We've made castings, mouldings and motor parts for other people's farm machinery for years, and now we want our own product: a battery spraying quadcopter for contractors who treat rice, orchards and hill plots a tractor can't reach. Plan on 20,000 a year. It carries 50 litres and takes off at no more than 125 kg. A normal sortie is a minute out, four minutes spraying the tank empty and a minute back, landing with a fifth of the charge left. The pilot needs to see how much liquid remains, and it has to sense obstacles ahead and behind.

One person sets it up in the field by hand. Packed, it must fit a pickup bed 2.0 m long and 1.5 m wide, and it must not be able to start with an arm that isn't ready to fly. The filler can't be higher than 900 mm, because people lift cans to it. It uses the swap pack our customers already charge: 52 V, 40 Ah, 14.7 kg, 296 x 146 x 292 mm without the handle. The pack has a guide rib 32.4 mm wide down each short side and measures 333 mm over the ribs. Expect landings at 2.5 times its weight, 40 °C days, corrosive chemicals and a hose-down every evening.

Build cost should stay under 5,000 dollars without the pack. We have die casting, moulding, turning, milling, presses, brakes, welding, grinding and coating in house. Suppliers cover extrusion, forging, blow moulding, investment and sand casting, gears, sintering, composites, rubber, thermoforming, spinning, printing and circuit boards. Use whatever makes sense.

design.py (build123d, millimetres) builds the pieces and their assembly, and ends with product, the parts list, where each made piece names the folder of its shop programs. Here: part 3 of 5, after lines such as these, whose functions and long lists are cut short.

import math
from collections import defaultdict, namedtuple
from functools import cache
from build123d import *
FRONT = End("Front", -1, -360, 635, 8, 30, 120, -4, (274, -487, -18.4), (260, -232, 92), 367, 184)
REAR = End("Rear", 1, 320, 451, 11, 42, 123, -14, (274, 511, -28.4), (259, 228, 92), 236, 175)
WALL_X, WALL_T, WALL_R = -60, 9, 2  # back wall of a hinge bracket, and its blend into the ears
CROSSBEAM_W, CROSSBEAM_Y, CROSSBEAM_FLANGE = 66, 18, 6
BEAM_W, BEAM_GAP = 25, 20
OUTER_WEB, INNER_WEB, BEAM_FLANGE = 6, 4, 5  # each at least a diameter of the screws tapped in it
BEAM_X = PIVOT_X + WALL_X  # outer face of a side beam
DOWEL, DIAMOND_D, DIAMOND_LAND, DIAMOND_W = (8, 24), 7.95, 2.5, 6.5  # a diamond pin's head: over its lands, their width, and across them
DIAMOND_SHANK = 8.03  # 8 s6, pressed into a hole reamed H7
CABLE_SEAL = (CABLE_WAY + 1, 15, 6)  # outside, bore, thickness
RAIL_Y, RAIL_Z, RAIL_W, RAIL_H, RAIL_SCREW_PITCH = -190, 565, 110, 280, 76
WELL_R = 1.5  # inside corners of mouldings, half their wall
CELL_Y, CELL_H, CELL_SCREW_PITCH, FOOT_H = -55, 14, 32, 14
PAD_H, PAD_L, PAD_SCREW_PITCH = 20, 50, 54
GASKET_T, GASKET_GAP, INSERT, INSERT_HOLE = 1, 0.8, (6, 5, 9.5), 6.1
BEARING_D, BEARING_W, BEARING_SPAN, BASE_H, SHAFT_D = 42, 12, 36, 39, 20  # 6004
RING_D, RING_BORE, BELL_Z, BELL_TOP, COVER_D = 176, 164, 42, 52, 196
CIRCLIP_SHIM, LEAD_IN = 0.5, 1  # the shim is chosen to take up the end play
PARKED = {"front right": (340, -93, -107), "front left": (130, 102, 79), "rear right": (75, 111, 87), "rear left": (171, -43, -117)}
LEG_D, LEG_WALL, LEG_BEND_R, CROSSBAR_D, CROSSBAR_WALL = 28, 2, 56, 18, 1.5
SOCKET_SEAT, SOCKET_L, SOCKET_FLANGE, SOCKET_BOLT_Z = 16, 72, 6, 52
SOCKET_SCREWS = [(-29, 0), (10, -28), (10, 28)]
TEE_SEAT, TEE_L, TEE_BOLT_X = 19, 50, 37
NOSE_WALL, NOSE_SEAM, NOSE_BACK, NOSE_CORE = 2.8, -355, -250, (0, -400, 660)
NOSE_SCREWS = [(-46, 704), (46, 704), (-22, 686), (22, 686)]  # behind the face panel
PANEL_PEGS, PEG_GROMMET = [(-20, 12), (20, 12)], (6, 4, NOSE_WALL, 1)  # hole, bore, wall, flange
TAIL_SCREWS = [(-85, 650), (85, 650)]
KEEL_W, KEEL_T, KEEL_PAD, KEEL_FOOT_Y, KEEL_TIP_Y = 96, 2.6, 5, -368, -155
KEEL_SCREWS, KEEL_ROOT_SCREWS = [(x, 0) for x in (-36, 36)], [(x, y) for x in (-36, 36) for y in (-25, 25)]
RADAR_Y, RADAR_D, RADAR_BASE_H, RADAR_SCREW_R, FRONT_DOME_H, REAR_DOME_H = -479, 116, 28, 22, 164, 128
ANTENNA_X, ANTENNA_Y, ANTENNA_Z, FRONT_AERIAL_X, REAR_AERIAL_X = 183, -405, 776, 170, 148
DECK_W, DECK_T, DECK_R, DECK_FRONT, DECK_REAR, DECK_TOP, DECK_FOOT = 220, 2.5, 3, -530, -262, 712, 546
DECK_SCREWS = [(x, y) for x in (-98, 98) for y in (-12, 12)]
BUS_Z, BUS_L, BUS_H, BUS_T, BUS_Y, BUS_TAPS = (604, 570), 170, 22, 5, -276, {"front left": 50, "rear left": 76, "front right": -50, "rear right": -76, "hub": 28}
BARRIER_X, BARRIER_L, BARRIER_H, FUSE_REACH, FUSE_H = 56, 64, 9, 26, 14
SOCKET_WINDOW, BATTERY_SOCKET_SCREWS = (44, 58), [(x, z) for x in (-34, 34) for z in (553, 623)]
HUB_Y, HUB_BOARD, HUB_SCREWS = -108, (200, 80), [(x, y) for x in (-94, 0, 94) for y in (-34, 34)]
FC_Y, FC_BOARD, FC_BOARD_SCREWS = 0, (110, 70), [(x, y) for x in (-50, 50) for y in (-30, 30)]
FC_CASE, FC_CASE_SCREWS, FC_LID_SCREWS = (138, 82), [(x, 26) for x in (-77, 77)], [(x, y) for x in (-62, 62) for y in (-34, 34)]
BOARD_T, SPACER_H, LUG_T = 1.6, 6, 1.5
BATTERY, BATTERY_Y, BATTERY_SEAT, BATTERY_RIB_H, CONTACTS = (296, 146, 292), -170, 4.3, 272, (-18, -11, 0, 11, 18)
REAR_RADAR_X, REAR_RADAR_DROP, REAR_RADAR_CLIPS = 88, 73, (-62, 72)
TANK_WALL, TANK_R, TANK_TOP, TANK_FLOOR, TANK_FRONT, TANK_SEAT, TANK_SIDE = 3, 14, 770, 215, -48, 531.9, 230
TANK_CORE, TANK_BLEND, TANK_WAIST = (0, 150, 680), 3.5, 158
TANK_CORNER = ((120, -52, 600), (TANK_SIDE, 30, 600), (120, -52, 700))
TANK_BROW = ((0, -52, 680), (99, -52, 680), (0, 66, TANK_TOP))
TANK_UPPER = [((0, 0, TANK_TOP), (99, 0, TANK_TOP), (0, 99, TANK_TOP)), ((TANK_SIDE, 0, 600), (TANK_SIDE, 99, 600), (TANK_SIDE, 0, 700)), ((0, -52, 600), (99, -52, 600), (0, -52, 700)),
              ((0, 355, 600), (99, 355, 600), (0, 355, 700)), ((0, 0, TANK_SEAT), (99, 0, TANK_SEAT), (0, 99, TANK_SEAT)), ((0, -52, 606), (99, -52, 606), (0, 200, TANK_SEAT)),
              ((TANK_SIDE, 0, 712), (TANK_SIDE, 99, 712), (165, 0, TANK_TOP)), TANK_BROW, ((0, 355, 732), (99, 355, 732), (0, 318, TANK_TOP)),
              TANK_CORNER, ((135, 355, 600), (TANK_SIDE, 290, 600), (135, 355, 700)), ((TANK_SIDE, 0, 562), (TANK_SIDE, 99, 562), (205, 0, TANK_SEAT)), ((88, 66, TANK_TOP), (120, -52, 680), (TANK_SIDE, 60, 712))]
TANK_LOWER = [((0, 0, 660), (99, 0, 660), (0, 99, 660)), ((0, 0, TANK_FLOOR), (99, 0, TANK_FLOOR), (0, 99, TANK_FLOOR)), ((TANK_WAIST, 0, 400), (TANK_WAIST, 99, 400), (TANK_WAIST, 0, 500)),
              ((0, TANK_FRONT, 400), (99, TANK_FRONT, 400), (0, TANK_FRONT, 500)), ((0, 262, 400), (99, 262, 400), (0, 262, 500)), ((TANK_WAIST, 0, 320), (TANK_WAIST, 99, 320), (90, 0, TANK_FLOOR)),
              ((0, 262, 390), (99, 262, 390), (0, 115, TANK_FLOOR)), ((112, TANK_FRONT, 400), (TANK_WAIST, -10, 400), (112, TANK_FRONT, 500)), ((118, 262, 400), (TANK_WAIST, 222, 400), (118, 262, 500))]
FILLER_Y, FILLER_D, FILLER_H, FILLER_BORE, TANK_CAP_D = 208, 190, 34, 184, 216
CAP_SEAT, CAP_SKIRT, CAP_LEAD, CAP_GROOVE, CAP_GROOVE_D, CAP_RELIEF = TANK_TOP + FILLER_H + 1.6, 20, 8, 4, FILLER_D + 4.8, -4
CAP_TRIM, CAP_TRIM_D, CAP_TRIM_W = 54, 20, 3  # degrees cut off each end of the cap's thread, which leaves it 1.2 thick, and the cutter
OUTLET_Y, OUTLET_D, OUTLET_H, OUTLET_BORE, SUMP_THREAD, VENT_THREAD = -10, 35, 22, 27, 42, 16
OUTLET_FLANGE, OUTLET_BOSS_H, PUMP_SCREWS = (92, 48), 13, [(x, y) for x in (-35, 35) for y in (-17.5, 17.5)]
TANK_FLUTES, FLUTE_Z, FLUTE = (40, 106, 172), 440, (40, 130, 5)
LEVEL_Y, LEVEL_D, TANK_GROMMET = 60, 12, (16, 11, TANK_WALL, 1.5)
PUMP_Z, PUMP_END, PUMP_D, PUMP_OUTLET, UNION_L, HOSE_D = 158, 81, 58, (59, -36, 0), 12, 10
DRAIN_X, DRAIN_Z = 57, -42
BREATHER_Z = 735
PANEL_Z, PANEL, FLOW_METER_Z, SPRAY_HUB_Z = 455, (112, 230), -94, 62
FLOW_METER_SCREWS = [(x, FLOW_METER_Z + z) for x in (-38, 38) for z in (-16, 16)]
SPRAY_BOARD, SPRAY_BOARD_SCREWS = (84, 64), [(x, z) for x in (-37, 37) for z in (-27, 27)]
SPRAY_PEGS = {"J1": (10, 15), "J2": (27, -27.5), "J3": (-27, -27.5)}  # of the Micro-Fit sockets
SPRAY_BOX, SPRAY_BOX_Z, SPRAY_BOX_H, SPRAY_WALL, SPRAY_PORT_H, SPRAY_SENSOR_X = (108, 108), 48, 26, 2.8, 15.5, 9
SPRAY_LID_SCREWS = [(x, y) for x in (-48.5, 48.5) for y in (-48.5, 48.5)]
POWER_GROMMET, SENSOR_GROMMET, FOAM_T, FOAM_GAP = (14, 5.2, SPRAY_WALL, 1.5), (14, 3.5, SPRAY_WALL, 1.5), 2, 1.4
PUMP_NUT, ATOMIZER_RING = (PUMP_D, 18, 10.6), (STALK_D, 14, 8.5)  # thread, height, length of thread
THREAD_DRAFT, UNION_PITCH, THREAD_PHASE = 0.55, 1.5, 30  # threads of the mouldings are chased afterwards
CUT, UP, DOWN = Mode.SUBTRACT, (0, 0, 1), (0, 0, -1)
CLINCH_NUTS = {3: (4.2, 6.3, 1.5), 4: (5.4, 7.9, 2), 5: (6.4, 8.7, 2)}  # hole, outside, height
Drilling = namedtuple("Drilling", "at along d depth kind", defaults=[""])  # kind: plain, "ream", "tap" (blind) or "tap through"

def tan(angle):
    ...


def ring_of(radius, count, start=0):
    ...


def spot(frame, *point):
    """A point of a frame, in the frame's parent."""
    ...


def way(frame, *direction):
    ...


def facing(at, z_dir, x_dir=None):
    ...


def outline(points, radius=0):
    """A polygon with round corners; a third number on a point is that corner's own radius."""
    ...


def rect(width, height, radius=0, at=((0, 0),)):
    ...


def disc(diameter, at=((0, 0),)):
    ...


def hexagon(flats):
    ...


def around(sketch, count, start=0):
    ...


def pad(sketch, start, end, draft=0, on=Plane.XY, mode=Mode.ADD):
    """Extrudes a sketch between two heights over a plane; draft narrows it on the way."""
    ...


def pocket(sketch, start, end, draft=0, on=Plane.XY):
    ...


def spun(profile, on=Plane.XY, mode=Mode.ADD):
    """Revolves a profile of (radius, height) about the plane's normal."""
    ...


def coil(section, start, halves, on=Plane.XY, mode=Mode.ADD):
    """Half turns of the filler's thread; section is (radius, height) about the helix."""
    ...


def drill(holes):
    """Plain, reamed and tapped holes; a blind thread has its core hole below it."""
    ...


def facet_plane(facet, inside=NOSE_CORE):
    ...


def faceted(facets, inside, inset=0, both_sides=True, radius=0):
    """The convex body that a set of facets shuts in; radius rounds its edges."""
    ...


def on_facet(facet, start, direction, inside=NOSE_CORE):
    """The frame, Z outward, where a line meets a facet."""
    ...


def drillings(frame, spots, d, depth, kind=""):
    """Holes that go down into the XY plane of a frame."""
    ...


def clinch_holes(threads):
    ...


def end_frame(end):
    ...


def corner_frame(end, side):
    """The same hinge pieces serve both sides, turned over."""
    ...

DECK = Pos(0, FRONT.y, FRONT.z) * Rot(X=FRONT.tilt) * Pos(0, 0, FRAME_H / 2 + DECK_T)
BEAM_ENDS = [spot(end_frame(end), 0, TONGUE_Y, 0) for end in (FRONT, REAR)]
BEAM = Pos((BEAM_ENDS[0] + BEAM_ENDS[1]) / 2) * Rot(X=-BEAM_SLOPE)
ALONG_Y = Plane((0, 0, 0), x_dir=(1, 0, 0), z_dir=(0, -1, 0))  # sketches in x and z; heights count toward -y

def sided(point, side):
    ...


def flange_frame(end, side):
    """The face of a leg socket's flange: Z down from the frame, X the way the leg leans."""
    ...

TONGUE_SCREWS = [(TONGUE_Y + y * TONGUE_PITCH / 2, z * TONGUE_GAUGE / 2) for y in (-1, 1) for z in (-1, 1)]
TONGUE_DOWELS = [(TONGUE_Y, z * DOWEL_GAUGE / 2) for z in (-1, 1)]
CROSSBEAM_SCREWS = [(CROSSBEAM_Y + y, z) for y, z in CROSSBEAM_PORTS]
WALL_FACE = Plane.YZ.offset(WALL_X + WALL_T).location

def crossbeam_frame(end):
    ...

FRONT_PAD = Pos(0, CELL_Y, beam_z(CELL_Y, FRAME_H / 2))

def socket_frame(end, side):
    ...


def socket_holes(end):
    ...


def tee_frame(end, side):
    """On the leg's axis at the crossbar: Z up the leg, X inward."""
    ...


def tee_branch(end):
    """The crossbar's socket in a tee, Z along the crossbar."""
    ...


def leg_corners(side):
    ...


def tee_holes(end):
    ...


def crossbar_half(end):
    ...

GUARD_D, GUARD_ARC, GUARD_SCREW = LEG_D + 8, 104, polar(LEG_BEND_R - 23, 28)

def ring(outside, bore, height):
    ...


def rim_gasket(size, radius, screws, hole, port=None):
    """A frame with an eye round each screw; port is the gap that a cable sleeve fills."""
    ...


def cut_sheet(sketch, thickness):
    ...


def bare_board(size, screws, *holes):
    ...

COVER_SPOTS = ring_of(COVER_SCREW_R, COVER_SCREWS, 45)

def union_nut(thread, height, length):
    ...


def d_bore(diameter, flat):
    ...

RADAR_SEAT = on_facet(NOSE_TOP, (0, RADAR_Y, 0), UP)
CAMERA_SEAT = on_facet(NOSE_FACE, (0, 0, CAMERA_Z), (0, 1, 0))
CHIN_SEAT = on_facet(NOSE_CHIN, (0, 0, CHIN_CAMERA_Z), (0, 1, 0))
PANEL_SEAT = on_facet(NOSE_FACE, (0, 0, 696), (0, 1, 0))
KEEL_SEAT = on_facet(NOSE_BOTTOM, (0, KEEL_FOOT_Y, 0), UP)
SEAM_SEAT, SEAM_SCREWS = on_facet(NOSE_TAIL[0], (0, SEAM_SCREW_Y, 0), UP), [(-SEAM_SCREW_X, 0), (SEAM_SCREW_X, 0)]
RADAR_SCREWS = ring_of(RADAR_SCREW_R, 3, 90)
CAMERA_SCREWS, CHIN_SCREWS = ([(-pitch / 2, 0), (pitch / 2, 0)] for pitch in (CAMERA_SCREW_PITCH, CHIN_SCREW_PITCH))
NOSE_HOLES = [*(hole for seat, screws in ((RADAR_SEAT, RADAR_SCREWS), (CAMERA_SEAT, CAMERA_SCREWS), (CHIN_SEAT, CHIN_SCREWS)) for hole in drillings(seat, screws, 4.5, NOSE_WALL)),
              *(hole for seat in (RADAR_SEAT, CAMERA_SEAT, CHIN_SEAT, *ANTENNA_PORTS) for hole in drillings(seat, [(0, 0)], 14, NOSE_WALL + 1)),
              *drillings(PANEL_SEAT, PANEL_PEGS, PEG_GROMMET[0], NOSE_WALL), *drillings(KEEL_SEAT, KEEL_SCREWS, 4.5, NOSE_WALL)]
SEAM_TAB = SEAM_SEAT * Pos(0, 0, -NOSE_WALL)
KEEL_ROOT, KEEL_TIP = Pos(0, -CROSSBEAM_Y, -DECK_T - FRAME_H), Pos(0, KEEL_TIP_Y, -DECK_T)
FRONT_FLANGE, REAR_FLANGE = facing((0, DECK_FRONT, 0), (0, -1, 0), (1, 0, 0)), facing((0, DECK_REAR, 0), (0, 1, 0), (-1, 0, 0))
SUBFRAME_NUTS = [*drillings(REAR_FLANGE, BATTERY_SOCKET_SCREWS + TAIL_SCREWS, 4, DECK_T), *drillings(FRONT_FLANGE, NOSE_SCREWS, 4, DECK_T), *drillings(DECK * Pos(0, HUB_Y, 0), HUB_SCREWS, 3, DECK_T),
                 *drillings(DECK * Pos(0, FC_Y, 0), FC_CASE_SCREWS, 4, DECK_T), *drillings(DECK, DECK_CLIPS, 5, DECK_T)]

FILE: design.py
def make_battery_socket():
    """Contact slots toward +z, terminal posts through the subframe."""
    middle, back = sum(BUS_Z) / 2, BUS_Y - DECK_REAR
    posts = [(x, z - middle) for z in BUS_Z for x in BUS_POSTS]
    with BuildPart() as socket:
        pad(rect(82, 84, 4, [(0, 1)]), 0, 5)
        pad(rect(54, 76, 4), 5, 44)
        pad(rect(SOCKET_WINDOW[0] - 1, SOCKET_WINDOW[1] - 1, 4), 0, back)
        pocket(rect(3, 60, 0, [(x, 14) for x in CONTACTS]), 24, 44)
        pocket(disc(4.5, [(x, z - middle) for x, z in BATTERY_SOCKET_SCREWS]), 0, 5)
        pocket(disc(5, posts), back, back + 10)
    return socket.part


BUS_POSTS = (-7, 7)
BUS_HOLES = drillings(Pos(0, 0, BUS_T), [(x, 0) for x in BUS_TAPS.values()], 5, BUS_T, "tap through")


def make_bus_bar():
    with BuildPart() as bar:
        pad(rect(BUS_L, BUS_H, 4), 0, BUS_T)
        pocket(disc(5.5, [(x, 0) for x in BUS_POSTS]), 0, BUS_T)
        drill(BUS_HOLES)
    return bar.part


def barrier_section():
    """An H over the facing edges of the bus bars, with a fin between their lugs; x runs out of the bars' faces."""
    gap = (BUS_Z[0] - BUS_Z[1] - BUS_H) / 2
    half = [(-1.6, gap + 2), (-0.05, gap + 2), (-0.05, gap), (1.5, gap), (1.5, 1), (BUS_T - 1.5, 1), (BUS_T - 1.5, gap), (BUS_T + 0.05, gap),
          (BUS_T + 0.05, gap + 2), (BUS_T + 1.6, gap + 2), (BUS_T + 1.6, 1), (BUS_T + BARRIER_H, 1)]
    return outline(half + [(x, -z) for x, z in reversed(half)])


def make_bus_barrier():
    with BuildPart() as barrier:
        pad(barrier_section(), -BARRIER_L / 2, BARRIER_L / 2)
    return barrier.part


def make_hub_fuse():
    """Its tab is screwed to the plus bar; the hub's wire starts at its insulated terminal."""
    terminal = [(0, FUSE_REACH)]
    with BuildPart() as fuse:
        pad(rect(14, FUSE_REACH, 3, [(0, FUSE_REACH / 2 - 7)]), 0, LUG_T)
        pad(rect(20, 22, 2, terminal), -BUS_T, FUSE_H - BUS_T)
        pocket(disc(5.3), 0, LUG_T)
        pocket(disc(5, terminal), FUSE_H - BUS_T, 0)
    return fuse.part


def make_hub_board():
    return bare_board(HUB_BOARD, HUB_SCREWS)


def make_flight_board():
    return bare_board(FC_BOARD, FC_BOARD_SCREWS)


FC_FLOOR, FC_SEAT, FC_SEAM, FC_LID_H, FC_PLUG = 2.5, 9, 15, 9, (-30, -8)
FC_GROMMET, FC_VENT, LINK_SEAT, LINK_SCREWS = (8, 4.6, 3, 1.2), (-20, 31), 14, [(x, y) for x in (-46, 46) for y in (-22, 22)]
LINK_MODULE = (80, 52, 16)
FC_TRAY_HOLES = [*drillings(Pos(0, 0, FC_SEAT), FC_BOARD_SCREWS, 3, 5.5, "tap"), *drillings(Pos(0, 0, FC_SEAM), FC_LID_SCREWS, 3, 7.5, "tap")]


def flight_port(z):
    pocket(disc(FC_GROMMET[0], [(FC_PLUG[0], z)]), FC_CASE[1] / 2 - 5, FC_CASE[1], on=ALONG_Y)


@cache
def flight_tray_casting():
    with BuildPart() as tray:
        pad(rect(*FC_CASE, 7), 0, FC_SEAM, 2)
        pad(rect(24, 14, 5, [(x - math.copysign(5, x), y) for x, y in FC_CASE_SCREWS]), 0, 3, 3)
        pocket(rect(FC_BOARD[0] + 6, FC_CASE[1] - 5.4, 3), FC_SEAM, FC_FLOOR, 3.2)
        pocket(rect(FC_CASE[0] - 5.4, 58, 3), FC_SEAM, FC_FLOOR, 3.2)
        pad(disc(8, FC_BOARD_SCREWS), 2, FC_SEAT, 4)
        pocket(disc(2.3, FC_LID_SCREWS), FC_SEAM, FC_SEAM - 7.5, 3.5)
        pocket(disc(5, FC_CASE_SCREWS), 3, 0, 5.5)
        flight_port(FC_SEAM + GASKET_GAP / 2)
    return tray.part


def make_flight_tray():
    with BuildPart() as tray:
        add(flight_tray_casting())
        drill(FC_TRAY_HOLES)
    return tray.part


FC_LID_HOLES = drillings(Pos(0, 0, LINK_SEAT), LINK_SCREWS, 3, 4.5, "tap")


@cache
def flight_lid_casting():
    """Closed but for the barometer's vent, which a membrane covers."""
    with BuildPart() as lid:
        pad(rect(FC_CASE[0] - 1, FC_CASE[1] - 1, 6.5), 0, FC_LID_H, 3)
        pocket(rect(FC_BOARD[0] + 3, FC_BOARD[1] + 5.4, 3), 0, FC_LID_H - 2.5, 4)
        for x in (-62, 62):
            pocket(rect(7, 54, 2, [(x, 0)]), 0, FC_LID_H - 2.5, 5)
        pad(disc(8, LINK_SCREWS), FC_LID_H, LINK_SEAT, 5)
        pocket(disc(3.6, [FC_VENT]), FC_LID_H, FC_LID_H - 2.5, 7)
        pocket(disc(4.6, FC_LID_SCREWS), 0, FC_LID_H, 4)
        flight_port(-GASKET_GAP / 2)
    return lid.part


def make_flight_lid():
    with BuildPart() as lid:
        add(flight_lid_casting())
        drill(FC_LID_HOLES)
    return lid.part


def make_flight_gasket():
    return cut_sheet(rim_gasket((FC_CASE[0] - 1, FC_CASE[1] - 1), 6.5, FC_LID_SCREWS, 3.4, rect(FC_GROMMET[0] - 0.2, 12, 0, [(FC_PLUG[0], -FC_CASE[1] / 2)])), GASKET_T)


def make_link_module():
    """Four aerial sockets in its sides; supply and the two cameras' video at its front."""
    width, depth, height = LINK_MODULE
    with BuildPart() as module:
        pad(rect(width + 20, depth, 4), 0, 2.5)
        pad(rect(width, depth, 3), 0, height)
        pad(rect(2, depth - 6, 0, [(x, 0) for x in range(-36, 37, 6)]), height, height + 8)
        pocket(disc(3.4, LINK_SCREWS), 0, 2.5)
    return module.part


def make_battery():
    """The pack with its guide ribs, handle, and contact blades in a groove that takes the socket one way round only."""
    width, depth, height = BATTERY
    with BuildPart() as pack:
        pad(rect(width, depth, 14), 0, height)
        chamfer(pack.edges().group_by(Axis.Z)[-1], 8)
        pad(rect(2 * (BEAM_X - BEAM_W) - 7, 32.4, 2, [(0, RAIL_Y - BATTERY_Y)]), 0, BATTERY_RIB_H)
        chamfer(pack.edges().group_by(Axis.Z)[0], WELL_R)  # leads the ribs into the rails
        pad(outline([(-118, height - 2), (-104, height + 30, 14), (0, height + 44, 200), (104, height + 30, 14), (118, height - 2), (104, height - 2),
              (95, height + 20, 8), (0, height + 33, 200), (-95, height + 20, 8), (-104, height - 2)]), 8, 32, on=ALONG_Y)
        pocket(rect(56, 54, 2, [(0, -depth / 2)]), 0, 198)
        pad(rect(3, 20, 0, [(x, 17 - depth / 2) for x in CONTACTS]), 148, 198)
        pocket(rect(8, 6, 0, [(x, depth / 2) for x in range(-112, 113, 16)]), 20, height - 40)
    return pack.part


def make_lamp():
    """Ten LEDs toward +z, fins behind; it hangs by two screws."""
    with BuildPart() as lamp:
        pad(rect(92, 62, 7, [(0, -26)]), 0, 22, 4)
        pad(rect(2, 36, 0, [(x, -34) for x in range(-36, 37, 8)]), 0, -10)
        pocket(rect(76, 36, 4, [(0, -32)]), 22, 20)
        pad(disc(9, [(x, y) for x in range(-28, 29, 14) for y in (-24, -40)]), 20, 22, 30)
        pocket(disc(5, LAMP_SCREWS), 0, 12)
    return lamp.part


LAMP_SCREWS = [(-14, -2), (14, -2)]
HANGER_T, HANGER_W, HANGER_L, HANGER_FOOT = 3, 64, 166, 32
CLIP_BAND = 1.2


def clip_offset(diameter):
    """From a P-clip's screw to the middle of its loop."""
    return diameter / 2 + 8, diameter / 2 + CLIP_BAND


HANGER_TOP = REAR_RADAR_DROP - clip_offset(CROSSBAR_D)[1]
HANGER_NUTS = [Drilling((-clip_offset(CROSSBAR_D)[0], HANGER_TOP, REAR_RADAR_X - x), (0, -1, 0), 5, HANGER_T) for x in REAR_RADAR_CLIPS]
HANGER_HOLES = clinch_holes(HANGER_NUTS)


def make_radar_hanger():
    """An L of sheet: the rear radar stands on z = 0, and its long leg lies under the crossbar."""
    with BuildPart() as hanger:
        pad(outline([(-HANGER_FOOT, 0), (-HANGER_FOOT, -HANGER_T), (HANGER_TOP, -HANGER_T, 2 * HANGER_T), (HANGER_TOP, HANGER_L), (HANGER_TOP - HANGER_T, HANGER_L),
              (HANGER_TOP - HANGER_T, 0, HANGER_T)]), -HANGER_W / 2, HANGER_W / 2, on=Plane.YZ)
        fillet([edge for edge in hanger.edges().filter_by(GeomType.LINE) if abs(edge.length - HANGER_T) < 1e-6], 5)
        pocket(disc(4.5, RADAR_SCREWS), 0, -HANGER_T)
        pocket(disc(14), 0, -HANGER_T)
        drill(HANGER_HOLES)
    return hanger.part

# ---------------------------------------------------------------- Tank and pumps

@cache
def tank_body(inset):
    """The tank's outside, or with an inset the room in it."""
    with BuildPart() as body:
        upper, lower = (faceted(facets, inside, TANK_R).offset_3d(None, TANK_R - inset, kind=Kind.ARC) for facets, inside in ((TANK_UPPER, TANK_CORE), (TANK_LOWER, (0, 80, 450))))
        filler = Solid.make_cylinder(FILLER_D / 2 - inset, FILLER_H + 20 - inset, Plane((0, FILLER_Y, TANK_TOP - 20)))
        add(upper)
        add([lower, filler])
        fillet(body.edges(Select.NEW), TANK_BLEND + inset)
        width, height, depth = FLUTE
        for side in (1, -1):
            wall = TANK_WAIST - inset
            pocket(rect(width + 0.8 * inset, height + 0.8 * inset, 14 + 0.4 * inset, [(y, FLUTE_Z) for y in TANK_FLUTES]), side * wall, side * (wall - depth), 50, Plane.YZ)
    return body.part


BREATHER_SEAT = on_facet(TANK_BROW, (0, 0, BREATHER_Z), (0, 1, 0), TANK_CORE)
TANK_HOLES = [*drillings(BREATHER_SEAT, [(0, 0)], TANK_GROMMET[0], TANK_WALL + 1), Drilling((0, OUTLET_Y, TANK_FLOOR), UP, 25, TANK_WALL + 1), Drilling((0, LEVEL_Y, TANK_FLOOR), UP, TANK_GROMMET[0], TANK_WALL + 1)]


@cache
def tank_outside():
    r = FILLER_D / 2
    with BuildPart() as tank:
        add(tank_body(0))
        coil([(r - 0.5, -2.05), (r + 2, -1.65), (r + 2, 1.25), (r - 0.5, 1.65)], -CAP_SKIRT, 3, Plane((0, FILLER_Y, CAP_SEAT)))
    return tank.part


def make_tank():
    with BuildPart() as tank:
        add(tank_outside())
        add(tank_body(TANK_WALL), mode=CUT)
        pocket(disc(FILLER_BORE, [(0, FILLER_Y)]), TANK_TOP, TANK_TOP + FILLER_H)
        r = FILLER_BORE / 2
        coil([(r - 1, -3.8), (r + 0.45, -1.2), (r + 0.45, 0.8), (r - 1, 3.4)], -CAP_SKIRT, 3, Plane((0, FILLER_Y, CAP_SEAT)), CUT)  # the wall follows the thread
        drill(TANK_HOLES)
    return tank.part


TRIM_PATH_R = (CAP_GROOVE_D + 0.1 - CAP_TRIM_D) / 2
VENT_HOLES = [Drilling((0, 0, 26), DOWN, VENT_THREAD, 12, "tap through")]


@cache
def cap_moulding():
    """Threaded skirt inside a grip rim; z = 0 is the face that presses the gasket."""
    rim, thread = TANK_CAP_D / 2, FILLER_D / 2
    with BuildPart() as cap:
        spun([(6.92, 26), (32, 26, 3), (33, 3, 2), (rim - 3, 3, 4), (rim - 2, -14), (rim, -15), (rim + 0.3, -28), (rim - 2.4, -28), (rim - 2.7, -17), (rim - 4.7, -16),
              (rim - 5.7, 0), (thread + 4.4, 0), (thread + 4.2, -CAP_SKIRT), (thread + 0.5, -CAP_SKIRT), (thread + 0.3, 0),
              (30.2, 0, 2), (29.2, 23, 1), (10.7, 23), (10.5, 14), (6.8, 14)])
        pad(around(rect(3.4, 4, 0, [(rim + 0.4, 0)]), 36), -28, -16, 2)
    return cap.part


def thread_trims():
    """Height, and first and last angle, of the two places where the thread runs out to nothing: at the skirt's edge and in the relief."""
    edge, relief = -CAP_SKIRT, CAP_RELIEF - CAP_GROOVE / 2
    start, end = (THREAD_PHASE + 360 * z / CAP_LEAD for z in (edge + CAP_GROOVE / 2, relief - CAP_GROOVE / 2))
    return [(edge + 0.5, start, start + CAP_TRIM), (relief - 0.5, end - CAP_TRIM, end)]


def make_tank_cap():
    inside, floor, half = FILLER_D / 2 - 1, CAP_GROOVE_D / 2, CAP_GROOVE / 2
    with BuildPart() as cap:
        add(cap_moulding())
        pocket(disc(CAP_GROOVE_D + 0.4), CAP_RELIEF - half, CAP_RELIEF + half)
        coil([(inside, -half), (floor, -half), (floor, half), (inside, half)], CAP_RELIEF - 2.55 * CAP_LEAD, 5, mode=CUT)
        for z, first, last in thread_trims():
            with BuildSketch(Plane.XY.offset(z)):
                SlotArc(Edge.make_circle(TRIM_PATH_R, start_angle=first, end_angle=last), CAP_TRIM_D)
            extrude(amount=CAP_TRIM_W / 2, both=True, mode=CUT)
        drill(VENT_HOLES)
    return cap.part


def make_vent_knob():
    with BuildPart() as knob:
        spun([(7.88, -12), (8, 0), (10, 0), (10.2, 8), (28, 8), (27.9, 11, 1), (10.2, 11), (10, 19, 1), (7.4, 19), (7.1, 2.5), (5.2, 1), (4.9, -9.5), (1, -9.5), (0.9, -12)])
        pad(around(rect(16, 2.4, 0, [(17.5, 0)]), 6), 10, 15, 2)
    return knob.part


CAP_GASKET, PUMP_GASKET, OUTLET_GASKET, STRAINER_GASKET = (FILLER_D + 1.6, 176, 2), (PUMP_D - 4, 50.5, 1.5), (40, OUTLET_BORE + 0.2, 4), (49, SUMP_THREAD + 0.2, 3)  # outside, bore, thickness


def make_cap_gasket():
    return ring(*CAP_GASKET)


def make_pump_gasket():
    return ring(*PUMP_GASKET)


def make_outlet_gasket():
    return ring(*OUTLET_GASKET)


def make_strainer_gasket():
    return ring(*STRAINER_GASKET)


def make_outlet_flange():
    """Hot-plate welded under the tank's floor, z pointing down. The pump hangs on the inserts in its four bosses; the spout only seals."""
    with BuildPart() as flange:
        pad(rect(*OUTLET_FLANGE, 6), 0, 3.5, 1)
        pad(disc(OUTLET_D), 3, OUTLET_H, 1)
        pad(disc(12, PUMP_SCREWS), 3, OUTLET_BOSS_H, 1)
        pocket(disc(OUTLET_BORE + 0.8), OUTLET_H, 0, 0.6)
        pocket(disc(INSERT_HOLE, PUMP_SCREWS), OUTLET_BOSS_H, 2.5, 0.55)
    return flange.part


LUG_Z = FRONT_PAD.position.Z + PAD_H + CELL_H + FOOT_H
LUG_WALL, LUG_BACK = facet_plane(TANK_CORNER, TANK_CORE), (-17, 40)  # the back spans that facet from edge to edge
LUG_REACH = LUG_WALL.to_local_coords(Vector(BEAM_X - BEAM_W / 2, CELL_Y, LUG_Z)).Z


def make_tank_lug():
    """A ribbed shelf, welded to the tank by its back, x pointing away from the tank."""
    with BuildPart() as lug:
        pad(outline([(-LUG_REACH - 3, -30), (16, -16, 14), (16, 16, 14), (-LUG_REACH - 3, 30)]), 0, 4, 1)
        for z in LUG_BACK:
            pad(rect(8, 80, 0, [(-LUG_REACH, 0)]), 0, z, 1)
        with BuildPart():
            pad(rect(LUG_REACH + 4, 3.6, 0, [(2 - LUG_REACH / 2, y) for y in (-13, 13)]), 3, 38, 1)
            split(bisect_by=Plane((4, 0, 6), z_dir=(32, 0, LUG_REACH)), keep=Keep.BOTTOM)
        for lean in (-0.55, 0.55):
            split(bisect_by=Plane((-LUG_REACH, 0, 0), z_dir=(1, 0, tan(lean))), keep=Keep.TOP)
        pocket(disc(6.8), 4, 0, 1)
    return lug.part


PANEL_T, PANEL_POST = 3, 11


def spray_ports():
    """Where each cable enters the spray hub's box, Z outward."""
    below = {"left pump": SPRAY_PEGS["J2"][0], "right pump": SPRAY_PEGS["J3"][0], "flow meter": SPRAY_SENSOR_X, "level": -SPRAY_SENSOR_X}
    ports = {name: facing((x, SPRAY_BOX_Z - SPRAY_BOX[1] / 2, SPRAY_PORT_H), (0, -1, 0)) for name, x in below.items()}
    return ports | {"payload": facing((SPRAY_BOX[0] / 2, SPRAY_HUB_Z + SPRAY_PEGS["J1"][1], SPRAY_PORT_H), (1, 0, 0))}


PANEL_HOLES = [hole for port in spray_ports().values() for hole in drillings(port, [(0, 0)], POWER_GROMMET[0], SPRAY_WALL + 1)]


@cache
def panel_moulding():
    """Welded to the tank's front; carries the flow meter, and the spray hub in a closed box."""
    posts = FLOW_METER_SCREWS + [(x, SPRAY_HUB_Z + z) for x, z in SPRAY_BOARD_SCREWS]
    box, corners = [(0, SPRAY_BOX_Z)], [(x, SPRAY_BOX_Z + y) for x, y in SPRAY_LID_SCREWS]
    with BuildPart() as panel:
        pad(rect(*PANEL, 8), 0, PANEL_T, 2)
        pad(rect(*SPRAY_BOX, 6, box), PANEL_T, SPRAY_BOX_H, 0.6)
        pocket(rect(*(size - 2 * SPRAY_WALL for size in SPRAY_BOX), 3, box), SPRAY_BOX_H, PANEL_T, 0.6)
        pad(disc(8, corners), PANEL_T, SPRAY_BOX_H, 0.6)
        pad(disc(5.6, corners), SPRAY_BOX_H, SPRAY_BOX_H + FOAM_GAP, 1)
        pad(disc(7, posts), PANEL_T, PANEL_POST, 1)
        pocket(disc(2.4, posts), PANEL_POST, 2, 0.6)
        pocket(disc(2.4, corners), SPRAY_BOX_H + FOAM_GAP, 2, 0.6)
    return panel.part


def make_tank_panel():
    with BuildPart() as panel:
        add(panel_moulding())
        drill(PANEL_HOLES)
    return panel.part


def make_spray_board():
    return bare_board(SPRAY_BOARD, SPRAY_BOARD_SCREWS, (3, SPRAY_PEGS.values()))


def make_spray_lid():
    """Its raised rim keeps it flat on the gasket between the screws."""
    with BuildPart() as lid:
        pad(rect(*SPRAY_BOX, 6), 0, 6, 1)
        pocket(rect(*(size - 4 for size in SPRAY_BOX), 4), 6, 2.5, 1)
        pocket(disc(3.2, SPRAY_LID_SCREWS), 0, 2.5)
    return lid.part


def make_spray_gasket():
    """Closed-cell EPDM foam."""
    return cut_sheet(rim_gasket(SPRAY_BOX, 6, SPRAY_LID_SCREWS, 5.8), FOAM_T)


def make_flow_meter():
    with BuildPart() as meter:
        pad(rect(86, 42, 5), 0, 2)
        pad(rect(64, 48, 8), 0, 24, 3)
        pocket(rect(14, 30, 3, [(x, 0) for x in (-17, 0, 17)]), 24, 23)
        tails = [(-10, 12), (10, 12)]
        pad(disc(17, tails), -42, 42, on=ALONG_Y)
        pocket(disc(7, tails), -42, 42, on=ALONG_Y)
        pocket(disc(3.2, [(x, z - FLOW_METER_Z) for x, z in FLOW_METER_SCREWS]), 0, 2)
    return meter.part


def make_level_sensor():
    with BuildPart() as sensor:
        spun([(0, -14), (10, -14, 2), (10, 0), (LEVEL_D / 2, 0), (LEVEL_D / 2, 6.2), (LEVEL_D / 2 + 0.6, 6.2), (4, 11), (4, 40, 3), (0, 40)])
    return sensor.part


def make_breather():
    with BuildPart() as breather:
        spun([(2, -10), (5, -10), (LEVEL_D / 2 + 0.6, -6.2), (LEVEL_D / 2, -6.2), (LEVEL_D / 2, 0), (22, 0), (22, 5, 2), (14, 5), (13, 20, 3), (0, 20), (0, 12), (2, 12)])
    return breather.part


def pump_axis(side):
    return Plane((0, 0, 0), x_dir=(0, 1, 0), z_dir=(side, 0, 0))


PUMP_TOP, PUMP_FOOT, PUMP_LUG_T = TANK_FLOOR - PUMP_Z - OUTLET_BOSS_H, -38, 4
PUMP_SEAT = TANK_FLOOR - OUTLET_H - PUMP_Z - 3.4
STRAINER_H, SUMP_DEPTH, PUMP_THREAD_L, STALK_THREAD_L = PUMP_SEAT - PUMP_FOOT + 4.4, 13, 10, 10
HUB_NOSE = 77.4  # a screw there holds the magnet hub against the pull of the coupling
PUMP_KEYS, PUMP_KEY_W = 4, 8  # lugs of the pump wall in notches of the motor flange
AXLE_D, AXLE_BOSS_Z, AXLE_FOOT_Z, THRUST_WASHER, PUMP_BUSH = 5, 66, 72.4, (10, 5.1, 1), (10, 5.06, 9)
AXLE_SEAT, AXLE_SEAT_L = AXLE_D - 0.03, 5.8  # reamed, for a light press fit on the h6 axle: the boss is brittle
BUSH_Z = AXLE_BOSS_Z - THRUST_WASHER[2] - PUMP_BUSH[2]


@cache
def pump_solid():
    """Strainer barrel between two impeller chambers, with four webbed columns for its screws, before the side cores."""
    x, y, z = PUMP_OUTLET
    with BuildPart() as body:
        spun([(0, PUMP_FOOT), (23.5, PUMP_FOOT), (23.9, 0), (23, PUMP_SEAT), (OUTLET_BORE / 2, PUMP_SEAT), (OUTLET_BORE / 2 - 0.17, PUMP_TOP), (0, PUMP_TOP)])
        for side in (1, -1):
            spun([(0, 15), (12, 15), (12, 45, 2), (PUMP_D / 2, 48, 4), (PUMP_D / 2, PUMP_END), (0, PUMP_END)], pump_axis(side))
            pad(disc(16, [(side * x, z)]), 0, -y, on=ALONG_Y)
            pad(disc(14.4, [(side * DRAIN_X, 0)]), -20, DRAIN_Z, 1)
        pad(disc(15, PUMP_SCREWS), 0, PUMP_TOP, 0.6)
        pad(rect(20, 3.2, 0, [(u - math.copysign(13, u), v) for u, v in PUMP_SCREWS]), 0, PUMP_SEAT - 1, 0.6)
        pad(rect(3.2, 26, 0, [(u, 0) for u, v in PUMP_SCREWS if v > 0]), 0, PUMP_TOP - 2, 0.6)
        pocket(disc(10, PUMP_SCREWS), 0, PUMP_TOP - PUMP_LUG_T, 0.6)
        pocket(disc(5.5, PUMP_SCREWS), PUMP_TOP - PUMP_LUG_T, PUMP_TOP, 0.6)
        spun([(0, PUMP_FOOT), ((SUMP_THREAD - UNION_PITCH) / 2, PUMP_FOOT), (19.6, PUMP_SEAT - 3), (10, PUMP_SEAT - 3), (10.2, PUMP_TOP), (0, PUMP_TOP)], mode=CUT)
        pocket(disc(6.6, [(-DRAIN_X, 0), (DRAIN_X, 0)]), DRAIN_Z, -22, 0.6)
    return body.part


def pump_cores():
    """The side cores of chambers and outlets, and the way that each draws out."""
    cores, (x, y, z) = [], PUMP_OUTLET
    for side in (1, -1):
        with BuildPart() as chamber:
            spun([(0, 14), (8.6, 14), (9.1, 47.5), (25.6, 50.3, 1), (26, PUMP_END - 1.2), (27.2, PUMP_END - 1.2), (27.25, PUMP_END), (0, PUMP_END)], pump_axis(side))
        with BuildPart() as outlet:
            pad(disc(8, [(side * x, z)]), -y, 20, 0.6, ALONG_Y)
            add(chamber.part, mode=CUT)
        cores += [(outlet.part, (0, -1, 0)), (chamber.part, (side, 0, 0))]
    return cores


PUMP_HOLES = [hole for side in (1, -1) for hole in (Drilling((side * DRAIN_X, 0, DRAIN_Z), UP, 8, 18, "tap through"), Drilling(sided(Vector(PUMP_OUTLET), side), (0, 1, 0), 10, 11, "tap through"))]


def make_pump_body():
    with BuildPart() as body:
        add(pump_solid())
        add([core for core, _ in pump_cores()], mode=CUT)
        pocket(disc(SUMP_THREAD), PUMP_FOOT, PUMP_FOOT + SUMP_DEPTH)
        drill(PUMP_HOLES)
    return body.part


def pump_wall_moulding():
    """Closed cup between the two magnets, with the cored boss of the impeller's axle."""
    with BuildPart() as wall:
        spun([(0, AXLE_FOOT_Z), (AXLE_D / 2 - 0.22, AXLE_FOOT_Z), (AXLE_D / 2 - 0.15, AXLE_BOSS_Z), (4.8, AXLE_BOSS_Z), (4.9, 72, 0.5), (24.8, 72, 2.8),
              (25.1, PUMP_END, 0.5), (28, PUMP_END), (27.9, PUMP_END + 2), (23.3, PUMP_END + 2), (23, 73.8, 1), (0, 73.8)])
        pad(around(rect(3, PUMP_KEY_W, 0, [(25.9, 0)]), PUMP_KEYS), PUMP_END + 2, PUMP_END + 4.8, 1)
    return wall.part


def make_pump_wall():
    with BuildPart() as wall:
        add(pump_wall_moulding())
        pocket(disc(AXLE_SEAT), AXLE_BOSS_Z, AXLE_BOSS_Z + AXLE_SEAT_L)
    return wall.part


def make_impeller():
    seat, back = PUMP_BUSH[0] / 2 - 0.02, BUSH_Z + PUMP_BUSH[2] - 0.5
    with BuildPart() as impeller:
        spun([(seat, BUSH_Z + 0.5), (6.9, BUSH_Z + 0.5), (7.1, 63, 1), (22.9, 63), (23, 65.5), (20.2, 65.5), (20, 70.8), (18.05, 70.8), (18.05, 65.5), (5.8, 65.5), (5.7, back), (seat, back)])
        pad(around(rect(13, 2.2, 0, [(16, 0)]), 7), 63, 50.6, 1)
        fillet(impeller.edges().filter_by(GeomType.LINE).filter_by_position(Axis.Z, 62.9, 63.1).group_by(SortBy.LENGTH)[-1], 1)
    return impeller.part


def make_pump_axle():
    """The coupling's pull of 75 N holds the carbon bush on the ceramic washer; the axle's head stops it the other way."""
    head = BUSH_Z - 0.2
    with BuildPart() as axle:
        spun([(0, head - 2), (4.5, head - 2, 1), (4.5, head), (AXLE_D / 2, head), (AXLE_D / 2, AXLE_FOOT_Z - 1), (AXLE_D / 2 - 0.6, AXLE_FOOT_Z), (0, AXLE_FOOT_Z)])
    return axle.part


def make_magnet_hub():
    with BuildPart() as hub:
        spun([(0, HUB_NOSE), (5.4, HUB_NOSE), (5.5, 79.6), (18, 79.6), (17.9, 82.4), (0, 82.4)])
        pocket(d_bore(6.1, 2.55), 74, 83)
    return hub.part


def make_pump_motor():
    face = PUMP_END + 2
    with BuildPart() as motor:
        spun([(4.05, face), (27.9, face), (27.9, face + 3), (24, face + 3), (24, 128), (22, 129), (22, 132), (24, 133), (24, 150, 5), (0, 150), (0, 125), (4.05, 125)])
        pocket(around(rect(3, 4, 0, [(24, 0)]), 12, 15), 98, 124)
        pocket(around(rect(5, PUMP_KEY_W + 0.1, 0, [(26.8, 0)]), PUMP_KEYS), face, face + 3)
    return motor.part


def make_pump_spindle():
    with BuildPart() as spindle:
        pad(d_bore(6, 2.5), HUB_NOSE + 0.1, 82.4)
        pad(disc(8), 82.4, 124.9)
        pocket(disc(3), HUB_NOSE, HUB_NOSE + 7)
    return spindle.part


def make_pump_nut():
    return union_nut(*PUMP_NUT)


def make_strainer_cap():
    """A hollow plug with a seat for the strainer; z = 0 is the face that presses the gasket."""
    with BuildPart() as cap:
        spun([(0, -8), (21.4, -8), (21.6, -3), (25.9, -3), (26, 0), (SUMP_THREAD / 2, 0), (SUMP_THREAD / 2 - 0.13, SUMP_DEPTH), (18.2, SUMP_DEPTH), (18, -5), (16.2, -5), (16.1, -1), (14.8, -1), (14.6, -5), (0, -5)])
        pad(around(rect(7, 3, 0, [(24.5, 0)]), 8), 0, -8, 1)
    return cap.part


def make_hose_union():
    with BuildPart() as union:
        pad(disc(10), -10, 0)
        pad(hexagon(14), 0, 4)
        pad(disc(16), 4, UNION_L)
        pocket(disc(7), -10, UNION_L)
    return union.part


def make_drain_plug():
    with BuildPart() as plug:
        pad(disc(8), -9, 0)
        pad(disc(16), 0, 6)
        pad(outline([(-8, 5), (8, 5), (12, 18, 4), (-12, 18, 4)]), -2, 2, on=ALONG_Y)
    return plug.part


def make_strainer():
    """Stands in the strainer cap; the gauze in its windows is not drawn."""
    with BuildPart() as basket:
        spun([(0, 0), (14.4, 0), (16.6, STRAINER_H - 10), (18.2, STRAINER_H - 6), (18.3, STRAINER_H), (16.5, STRAINER_H), (16.4, STRAINER_H - 6), (14.8, STRAINER_H - 10), (12.6, 1.6), (0, 1.6)])
        pocket(around(rect(10, 2.8, 0, [(16.6, 0)]), 14, 180 / 14), 0, STRAINER_H - 8, 0.7)
    return basket.part


# ---------------------------------------------------------------- Standard parts

CAP_HEADS, BUTTON_HEADS = {3: 5.5, 4: 7, 5: 8.5, 6: 10, 8: 13}, {3: 5.7, 4: 7.6, 5: 9.5, 6: 10.5, 8: 14}
THIN_NUTS = {10: (16, 5)}
PAN_HEADS, LOCK_NUTS = {2.9: (5.5, 2.4), 3.5: (6.6, 2.9)}, {4: (7, 3.2, 5), 5: (8, 4.7, 6.2), 6: (10, 5.2, 7), 8: (13, 6.8, 9.2)}


def cap_screw(d, length):
    """ISO 4762."""
    with BuildPart() as screw:
        spun([(0, -length), (d / 2, -length), (d / 2, 0), (CAP_HEADS[d] / 2, 0), (CAP_HEADS[d] / 2, 0.9 * d), (0.45 * CAP_HEADS[d], d), (0, d)])
        pocket(outline(ring_of(0.46 * d, 6)), d, 0.45 * d)
    return screw.part


def button_screw(d, length):
    """ISO 7380."""
    r = BUTTON_HEADS[d] / 2
    with BuildPart() as screw:
        spun([(0, -length), (d / 2, -length), (d / 2, 0), (r, 0), (r, 0.1 * d), (0.85 * r, 0.3 * d), (0.45 * r, 0.55 * d), (0, 0.55 * d)])
        pocket(outline(ring_of(0.36 * d, 6)), d, 0.15 * d)
    return screw.part


def tapping_screw(d, length):
    head, height = PAN_HEADS[d]
    with BuildPart() as screw:
        spun([(0, -length), (0.3, -length), (d / 2, 0.8 * d - length), (d / 2, 0), (head / 2, 0), (head / 2, 0.6 * height), (head / 3, height), (0, height)])
        for slot in (rect(d, 0.7), rect(0.7, d)):
            pocket(slot, height, height / 2)
    return screw.part


def lock_nut(d):
    """ISO 7040."""
    flats, body, height = LOCK_NUTS[d]
    with BuildPart() as nut:
        pad(hexagon(flats), 0, body)
        pad(disc(0.94 * flats), body, height, 15)
        pocket(disc(d), 0, height)
    return nut.part


def thin_nut(d):
    """ISO 4035."""
    flats, height = THIN_NUTS[d]
    with BuildPart() as nut:
        pad(hexagon(flats), 0, height)
        pocket(disc(d), 0, height)
    return nut.part


def dowel(d, length):
    """ISO 2338."""
    with BuildPart() as pin:
        pad(disc(d), 0, length)
        chamfer(pin.edges().filter_by(GeomType.CIRCLE), d / 10)
    return pin.part


def make_diamond_pin():
    """The round shank is pressed into the bracket; the head is relieved along Y, toward the dowel, so that it only clocks the beam."""
    (d, length), half = DOWEL, DIAMOND_LAND / 2
    head, corner = length - WALL_T + 0.5, math.sqrt(DIAMOND_D ** 2 / 4 - half ** 2)
    side = [(corner, -half), (d, -half), (d, half), (corner, half), (0, DIAMOND_W / 2)]
    with BuildPart() as pin:
        pad(disc(DIAMOND_D), 0, head)
        chamfer(pin.edges().group_by(Axis.Z)[0], d / 10)
        pad(outline(side + [(-x, -y) for x, y in side]), 0, head, mode=Mode.INTERSECT)
        with Locations((0, 0, head)):
            add(dowel(DIAMOND_SHANK, length - head))
    return pin.part


def make_insert():
    """Brass, M5, pressed in hot. The knurl that melts into the hole's wall is left off."""
    outside, thread, length = INSERT
    with BuildPart() as insert:
        pad(disc(outside), 0, -length)
        pocket(disc(thread), 0, -length)
    return insert.part


def clinch_nut(d):
    shank, outside, height = CLINCH_NUTS[d]
    with BuildPart() as nut:
        spun([(d / 2, -0.9), (shank / 2, -0.9), (shank / 2, 0), (outside / 2, 0), (outside / 2, height), (d / 2, height)])
    return nut.part


def grommet(hole, bore, wall, flange):
    """The wall lies below z = 0."""
    groove, rim = hole / 2, hole / 2 + 1.5
    with BuildPart() as eye:
        spun([(bore / 2, flange), (rim, flange), (rim, 0), (groove, 0), (groove, -wall), (rim, -wall), (groove, -wall - flange), (bore / 2, -wall - flange)])
    return eye.part


def shoulder_screw(d, length, thread, reach, head, height):
    """ISO 7379; the shoulder's end lies on z = 0."""
    with BuildPart() as screw:
        spun([(0, -reach), (thread / 2, -reach), (thread / 2, 0), (d / 2 - 0.01, 0), (d / 2 - 0.01, length), (head / 2, length),
              (head / 2, length + height - 0.5), (head / 2 - 0.5, length + height), (0, length + height)])
        pocket(outline(ring_of(0.29 * d, 6)), length + height, length + 0.4 * height)
    return screw.part


TIE_MOUNT_H = 4.5


def make_tie_mount():
    with BuildPart() as mount:
        pad(rect(19, 19, 2), 0, 1.5)
        pad(rect(9, 5), 1.5, TIE_MOUNT_H)
        pocket(rect(5, 5), 1.5, 3.3)
    return mount.part


def p_clip(diameter):
    x, z = clip_offset(diameter)
    with BuildPart() as clip:
        pad(disc(diameter + 2 * CLIP_BAND, [(x, z)]), -6, 6, on=ALONG_Y)
        pad(rect(x + 6, 12, 0, [(x / 2 - 3, 0)]), 0, 2 * CLIP_BAND)
        pocket(disc(diameter, [(x, z)]), -6, 6, on=ALONG_Y)
        pocket(disc(5.3), 0, 2 * CLIP_BAND)
    return clip.part


# ---------------------------------------------------------------- Where each copy goes, in the order of assembly

PLACES, BODIES = defaultdict(list), defaultdict(list, frame=[])
ORDER, JOINS, JOINTS, STOPS, DRIVES, COUPLES, BENDS, FOLLOWERS, LIMBS = ([] for _ in range(9))
UNITS = {}  # copy and frame of what the harnesses plug into or are held by
ARMS = {f"{end.name.lower()} {hand}": (end, side) for end in (FRONT, REAR) for hand, side in (("left", 1), ("right", -1))}
SIDES = {"left": 1, "right": -1}
FLIP, SIDEWAYS = Rot(X=180), (1, 0, 0)


def put(piece, at, body="frame", unit=None):
    PLACES[piece].append(at)
    name = f"{piece}-{len(PLACES[piece])}"
    BODIES[body].append(name)
    if unit:
        UNITS[unit] = (name, at)
    return name


def bring(steps, names, frame, source=UP, travel=60):
    steps.append({"put": names, "from": way(frame, *source), "travel": travel})


def fit(steps, piece, at, body="frame", source=UP, travel=60, unit=None, join=None):
    """Places a copy and brings it in along a direction of its own frame; join is (other copy, kind)."""
    name = put(piece, at, body, unit)
    bring(steps, [name], at, source, travel)
    if join:
        JOINS.append([name, *join])
    return name


def fit_all(steps, piece, places, body="frame", travel=30):
    """Like copies that come in from the same side."""
    names = [put(piece, at, body) for at in places]
    bring(steps, names, places[0], UP, travel)
    return names


def screws(steps, piece, frame, spots, body="frame", travel=30):
    return fit_all(steps, piece, [frame * Pos(x, y, 0) for x, y in spots], body, travel)


def mouth(frame, hole):
    return frame * facing(hole.at, -Vector(hole.along))


def bolt(steps, screw, nut, frame, hole, body="frame"):
    fit(steps, screw, mouth(frame, hole), body)
    fit(steps, nut, mouth(frame, hole) * Pos(0, 0, -hole.depth) * FLIP, body, travel=15)


def clinch(steps, piece, at, threads):
    """A piece of sheet, and the nuts pressed into its far side."""
    sheet = fit(steps, piece, at)
    for hole in threads:
        fit(steps, f"Clinch nut M{hole.d}", mouth(at, hole) * Pos(0, 0, -hole.depth) * FLIP, travel=10, join=(sheet, "press"))


def fit_group(steps, name, inner, frame, source=UP, travel=100):
    steps.append({"group": name, "steps": inner})
    bring(steps, ["@" + name], frame, source, travel)


def hinge(name, on, moves, frame, **more):
    JOINTS.append({"name": name, "type": "hinge", "on": on, "moves": moves, "at": frame.position, "axis": way(frame, *UP), **more})


def beam_frame(side):
    return Pos(side * (BEAM_X - BEAM_W / 2), 0, 0) * BEAM


def lay_side_beam(hand, side):
    beam = fit(steps := [], f"{hand.capitalize()} side beam", beam_frame(side))
    for end, middle in zip((FRONT, REAR), BEAM_ENDS):
        fit(steps, f"{end.name} beam block", beam_frame(side) * Pos(side * (INNER_WEB - OUTER_WEB) / 2, spot(BEAM.inverse(), *middle).Y, 0), source=(0, end.sign, 0), travel=100, join=(beam, "glue"))
    fit_group(ORDER, f"{hand} beam", steps, beam_frame(side), (-side, 0, 0), 60)


def lay_frame():
    """The M8 screws are of class 10.9, tightened to 22 kN."""
    for end in (FRONT, REAR):
        steps, walls = ORDER if end is FRONT else [], {}
        fit(steps, f"{end.name} crossbeam", crossbeam_frame(end))
        for hand, side in SIDES.items():
            bracket = fit(steps, f"{end.name} bracket", corner_frame(end, side), source=SIDEWAYS, unit=f"{end.name.lower()} {hand} bracket")
            walls[bracket] = corner_frame(end, side) * WALL_FACE
            if end is FRONT:
                fit(steps, "Cable seal", walls[bracket] * Pos(CROSSBEAM_Y, 0, -(WALL_T + CABLE_SEAL[2]) / 2), travel=20, unit=f"{hand} seal", join=(bracket, "glue"))
            screws(steps, "Screw M8x25", walls[bracket], CROSSBEAM_SCREWS, travel=40)
        if end is FRONT:
            for hand, side in SIDES.items():
                lay_side_beam(hand, side)
        else:
            fit_group(ORDER, "rear frame", steps, end_frame(end), (0, 1, 0))
        for bracket, wall in walls.items():
            for pin, (x, y) in zip(("Dowel 8x24", "Diamond pin"), TONGUE_DOWELS):
                fit(ORDER, pin, wall * Pos(x, y, -DOWEL[1]), travel=40, join=(bracket, "press"))
            screws(ORDER, "Screw M8x25", wall, TONGUE_SCREWS, travel=40)


CLIP_ACROSS, CLIP_RISE = clip_offset(CROSSBAR_D)
LAMP_SEAT = facing((0, tee_frame(FRONT, 1).position.Y - CLIP_RISE, FRONT.crossbar_z - CLIP_ACROSS + 2), (0, -1, 0), SIDEWAYS)
HANGER_SEAT = facing((REAR_RADAR_X, tee_frame(REAR, 1).position.Y, REAR.crossbar_z - REAR_RADAR_DROP), (-1, 0, 0), (0, -1, 0))
CROSSBAR_CLIPS = {FRONT: [LAMP_SEAT * facing((x, y, 0), DOWN, (0, 1, 0)) for x, y in LAMP_SCREWS], REAR: [HANGER_SEAT * facing(hole.at, (0, 1, 0), SIDEWAYS) for hole in HANGER_HOLES]}


def lay_landing_gear():
    gear = []
    for hand, side in SIDES.items():
        steps = gear if side > 0 else []
        tube = fit(steps, f"{hand.capitalize()} leg", Location())
        corners = leg_corners(side)
        for end, k in ((FRONT, 1), (REAR, 4)):
            tee, socket = tee_frame(end, side), socket_frame(end, side)
            fit(steps, f"{end.name} tee A", tee, source=(0, 1, 0), travel=25)
            fit(steps, f"{end.name} tee B", tee, source=(0, -1, 0), travel=25)
            bolt(steps, "Button screw M4x40", "Lock nut M4", tee, tee_holes(end)[0])
            fit(steps, f"{end.name} leg socket", socket, source=DOWN, travel=80)
            bolt(steps, "Button screw M5x45", "Lock nut M5", socket, socket_holes(end)[-1])
            a, b = ((corners[k + n] - corners[k]).normalized() for n in (-1, 1))
            inward = (a + b).normalized()
            bend = facing(corners[k] + inward * (LEG_BEND_R / math.sin(math.radians(a.get_angle(b) / 2))), a.cross(b), -inward)
            for half in (bend, bend * FLIP):
                fit(steps, "Foot guard", half, travel=30, join=(tube, "clamp"))
            for half in (bend, bend * FLIP):
                screws(steps, "Tapping screw 3.5x13", half * Pos(0, 0, 4.8), [GUARD_SCREW])
        if side > 0:
            for end in (FRONT, REAR):
                bar = fit(gear, f"{end.name} crossbar", tee_frame(end, 1) * tee_branch(end).location * Pos(0, 0, crossbar_half(end) + TEE_SEAT))
                for at in reversed(CROSSBAR_CLIPS[end]):
                    bring(gear, [clip := put("Crossbar clip", at)], Location(), (-1, 0, 0), 2 * crossbar_half(end))
                    JOINS.append([clip, bar, "clamp"])
        else:
            fit_group(gear, "right leg", steps, Location(), (-1, 0, 0))
    for end, side in ARMS.values():
        bolt(gear, "Button screw M4x30", "Lock nut M4", tee_frame(end, side), tee_holes(end)[1])
    fit_group(ORDER, "landing gear", gear, Location(), DOWN)
    for end, side in ARMS.values():
        flange = flange_frame(end, side) * Pos(0, 0, SOCKET_FLANGE)
        for x, y in SOCKET_SCREWS:
            ORDER.append({"put": [put("Screw M6x12", flange * Pos(x, y, 0))], "path": [way(flange, 0, 0, 14), way(flange, x, y, 60)]})


def lay_radar(steps, name, seat, dome, wall):
    base = fit(steps, "Radar base", seat)
    drive = put("Radar drive", seat * Pos(0, 0, 2.5), unit=name)
    antenna = put("Radar antenna", seat * Pos(0, 0, 2.5), name)
    bring(steps, [drive, antenna], seat)
    fit_all(steps, "Button screw M4x12", [seat * Pos(x, y, -wall) * FLIP for x, y in RADAR_SCREWS], travel=20)
    fit(steps, dome, seat * Pos(0, 0, RADAR_BASE_H), travel=140, join=(base, "glue"))
    hinge(name, "frame", name, seat)
    DRIVES.append({"joint": name, "by": [drive, antenna], "rated": 0.03, "peak": 0.08, "speed": 5400})

def lay_nose():
    fit(ORDER, "Nose keel", DECK, source=DOWN)
    screws(ORDER, "Button screw M5x8", DECK * KEEL_ROOT * Pos(0, 0, -3) * FLIP, KEEL_ROOT_SCREWS)
    clinch(sheet := [], "Subframe", Location(), SUBFRAME_NUTS)
    fit_group(ORDER, "subframe", sheet, Location())
    screws(ORDER, "Button screw M5x8", DECK * Pos(0, -CROSSBEAM_Y, 0), DECK_SCREWS)
    screws(ORDER, "Button screw M4x8", DECK * Pos(0, KEEL_TIP_Y, 0), KEEL_SCREWS)
    fit(ORDER, "Battery socket", REAR_FLANGE * Pos(0, sum(BUS_Z) / 2, 0))
    screws(ORDER, "Button screw M4x10", REAR_FLANGE * Pos(0, 0, 5), BATTERY_SOCKET_SCREWS)
    for pole, z in zip(("plus", "minus"), BUS_Z):
        bar = facing((0, BUS_Y, z), (0, -1, 0), SIDEWAYS)
        copper = fit(ORDER, "Bus bar", bar, travel=20)
        screws(ORDER, "Screw M5x12", bar * Pos(0, 0, BUS_T), [(x, 0) for x in BUS_POSTS], travel=20)
        for tap, hole in zip(BUS_TAPS, BUS_HOLES):
            seat = bar * Pos(hole.at)
            if (tap, pole) == ("hub", "plus"):
                fit(ORDER, "Hub fuse", seat, travel=20)
                fit(ORDER, "Button screw M5x8", seat * Pos(0, 0, LUG_T), travel=15)
                seat *= Pos(0, FUSE_REACH, FUSE_H - BUS_T)
            fit(ORDER, "Button screw M5x8", seat * Pos(0, 0, LUG_T), travel=15, unit=f"{tap} {pole}")
    for side in (1, -1):
        fit(ORDER, "Bus barrier", facing((side * BARRIER_X, BUS_Y, sum(BUS_Z) / 2), (side, 0, 0), (0, -1, 0)), travel=70, join=(copper, "glue"))
    hub = DECK * Pos(0, HUB_Y, 0)
    screws(ORDER, "Board spacer", hub, HUB_SCREWS)
    fit(ORDER, "Hub board", hub * Pos(0, 0, SPACER_H), unit="hub")
    screws(ORDER, "Button screw M3x12", hub * Pos(0, 0, SPACER_H + BOARD_T), HUB_SCREWS)
    case = DECK * Pos(0, FC_Y, 0)
    fit(ORDER, "Flight tray", case)
    screws(ORDER, "Button screw M4x8", case * Pos(0, 0, 3), FC_CASE_SCREWS)
    fit(ORDER, "Flight board", case * Pos(0, 0, FC_SEAT), unit="flight")
    screws(ORDER, "Button screw M3x6", case * Pos(0, 0, FC_SEAT + BOARD_T), FC_BOARD_SCREWS)
    fit(ORDER, "Flight grommet", case * facing((FC_PLUG[0], 0.5 - FC_CASE[1] / 2, FC_SEAM + GASKET_GAP / 2), (0, -1, 0), UP), source=SIDEWAYS, travel=20, unit="flight grommet")


def close_flight_case():
    seam = DECK * Pos(0, FC_Y, FC_SEAM + GASKET_GAP)
    fit(ORDER, "Flight gasket", seam * Pos(0, 0, -(GASKET_GAP + GASKET_T) / 2))
    lid = fit(ORDER, "Flight lid", seam)
    screws(ORDER, "Button screw M3x16", seam * Pos(0, 0, FC_LID_H), FC_LID_SCREWS)
    fit(ORDER, "Vent patch", seam * Pos(*FC_VENT, FC_LID_H), join=(lid, "glue"))
    fit(ORDER, "Link module", seam * Pos(0, 0, LINK_SEAT), unit="link")
    screws(ORDER, "Button screw M3x6", seam * Pos(0, 0, LINK_SEAT + 2.5), LINK_SCREWS)


def close_nose():
    nose = []
    cover = fit(nose, "Nose cover", Location())
    eyes = [fit(nose, "Peg grommet", PANEL_SEAT * Pos(x, y, 0), travel=15, join=(cover, "snap")) for x, y in PANEL_PEGS]
    for x, y in SEAM_SCREWS:
        fit(nose, "Seam tab", SEAM_TAB * Pos(x, y, 0), source=DOWN, travel=20, join=(cover, "glue"))
    lay_radar(nose, "front radar", RADAR_SEAT, "Front dome", NOSE_WALL)
    for piece, seat, spots in (("Camera bar", CAMERA_SEAT, CAMERA_SCREWS), ("Chin camera", CHIN_SEAT, CHIN_SCREWS)):
        fit(nose, piece, seat, unit=piece)
        screws(nose, "Button screw M4x10", seat * Pos(0, 0, -NOSE_WALL) * FLIP, spots, travel=15)
    for hand, side in SIDES.items():
        fit(nose, f"{hand.capitalize()} antenna base", Location(), join=(cover, "glue"))
        fit(nose, "RTK antenna", Pos(side * ANTENNA_X, ANTENNA_Y, ANTENNA_Z), unit=f"{hand} antenna")
    fit_group(ORDER, "nose", nose, FRONT_FLANGE, travel=220)
    screws(ORDER, "Button screw M4x8", FRONT_FLANGE * Pos(0, 0, NOSE_WALL), NOSE_SCREWS, travel=60)
    screws(ORDER, "Button screw M4x8", KEEL_SEAT, KEEL_SCREWS)
    panel = fit(ORDER, "Face panel", PANEL_SEAT)
    JOINS.extend([panel, eye, "press"] for eye in eyes)
    ORDER.append({"put": [put("Tail cover", Location())], "path": [[0, 150, 0], [0, 0, 260]]})
    screws(ORDER, "Button screw M4x8", REAR_FLANGE * Pos(0, 0, NOSE_WALL), TAIL_SCREWS)
    screws(ORDER, "Tapping screw 2.9x9.5", SEAM_SEAT, SEAM_SCREWS)


def lay_motor(steps, name, deck):
    arm, rotor = f"{name} arm", f"{name} rotor"
    base = fit(steps, "Motor base", deck, arm)
    inner = []
    for z in (BEARING_SPAN - BEARING_W, 0):
        at = deck * Pos(0, 0, z)
        inner.append(put("Bearing inner ring", at, rotor))
        outer = put("Bearing outer ring", at, arm)
        bring(steps, [outer, inner[-1]], deck, DOWN)
        JOINS.append([outer, base, "press"])
        if z:
            fit(steps, "Bearing spacer", deck * Pos(0, 0, BEARING_W), arm, DOWN)
            fit(steps, "Inner spacer", deck * Pos(0, 0, BEARING_W), rotor, DOWN)
    stator = fit(steps, "Stator", deck, arm, unit=f"{name} motor", join=(base, "glue"))
    turning = []
    bell = fit(turning, "Motor bell", deck * Rot(Z=PARKED[name][0]), rotor)
    shaft = fit(turning, "Motor shaft", deck, rotor, travel=70, join=(bell, "press"))
    magnets = fit(turning, "Magnet ring", deck, rotor, DOWN, join=(bell, "glue"))
    fit_group(steps, f"{name} bell", turning, deck)
    JOINS.extend([race, shaft, "press"] for race in inner)
    fit(steps, "Circlip shim", deck * Pos(0, 0, -CIRCLIP_SHIM), rotor, DOWN, 15)
    fit(steps, "Circlip", deck * Pos(0, 0, -CIRCLIP_SHIM - 1.25), rotor, DOWN, 15, join=(shaft, "snap"))
    cover = deck * Rot(Z=PARKED[name][0]) * Pos(0, 0, BELL_Z + 3.5)
    fit(steps, "Motor cover", cover, rotor)
    screws(steps, "Button screw M3x6", cover * Pos(0, 0, 2.5), COVER_SPOTS, rotor)
    hinge(rotor, arm, rotor, deck)
    DRIVES.append({"joint": rotor, "by": [stator, magnets], "rated": 24, "peak": 43, "speed": 12000})
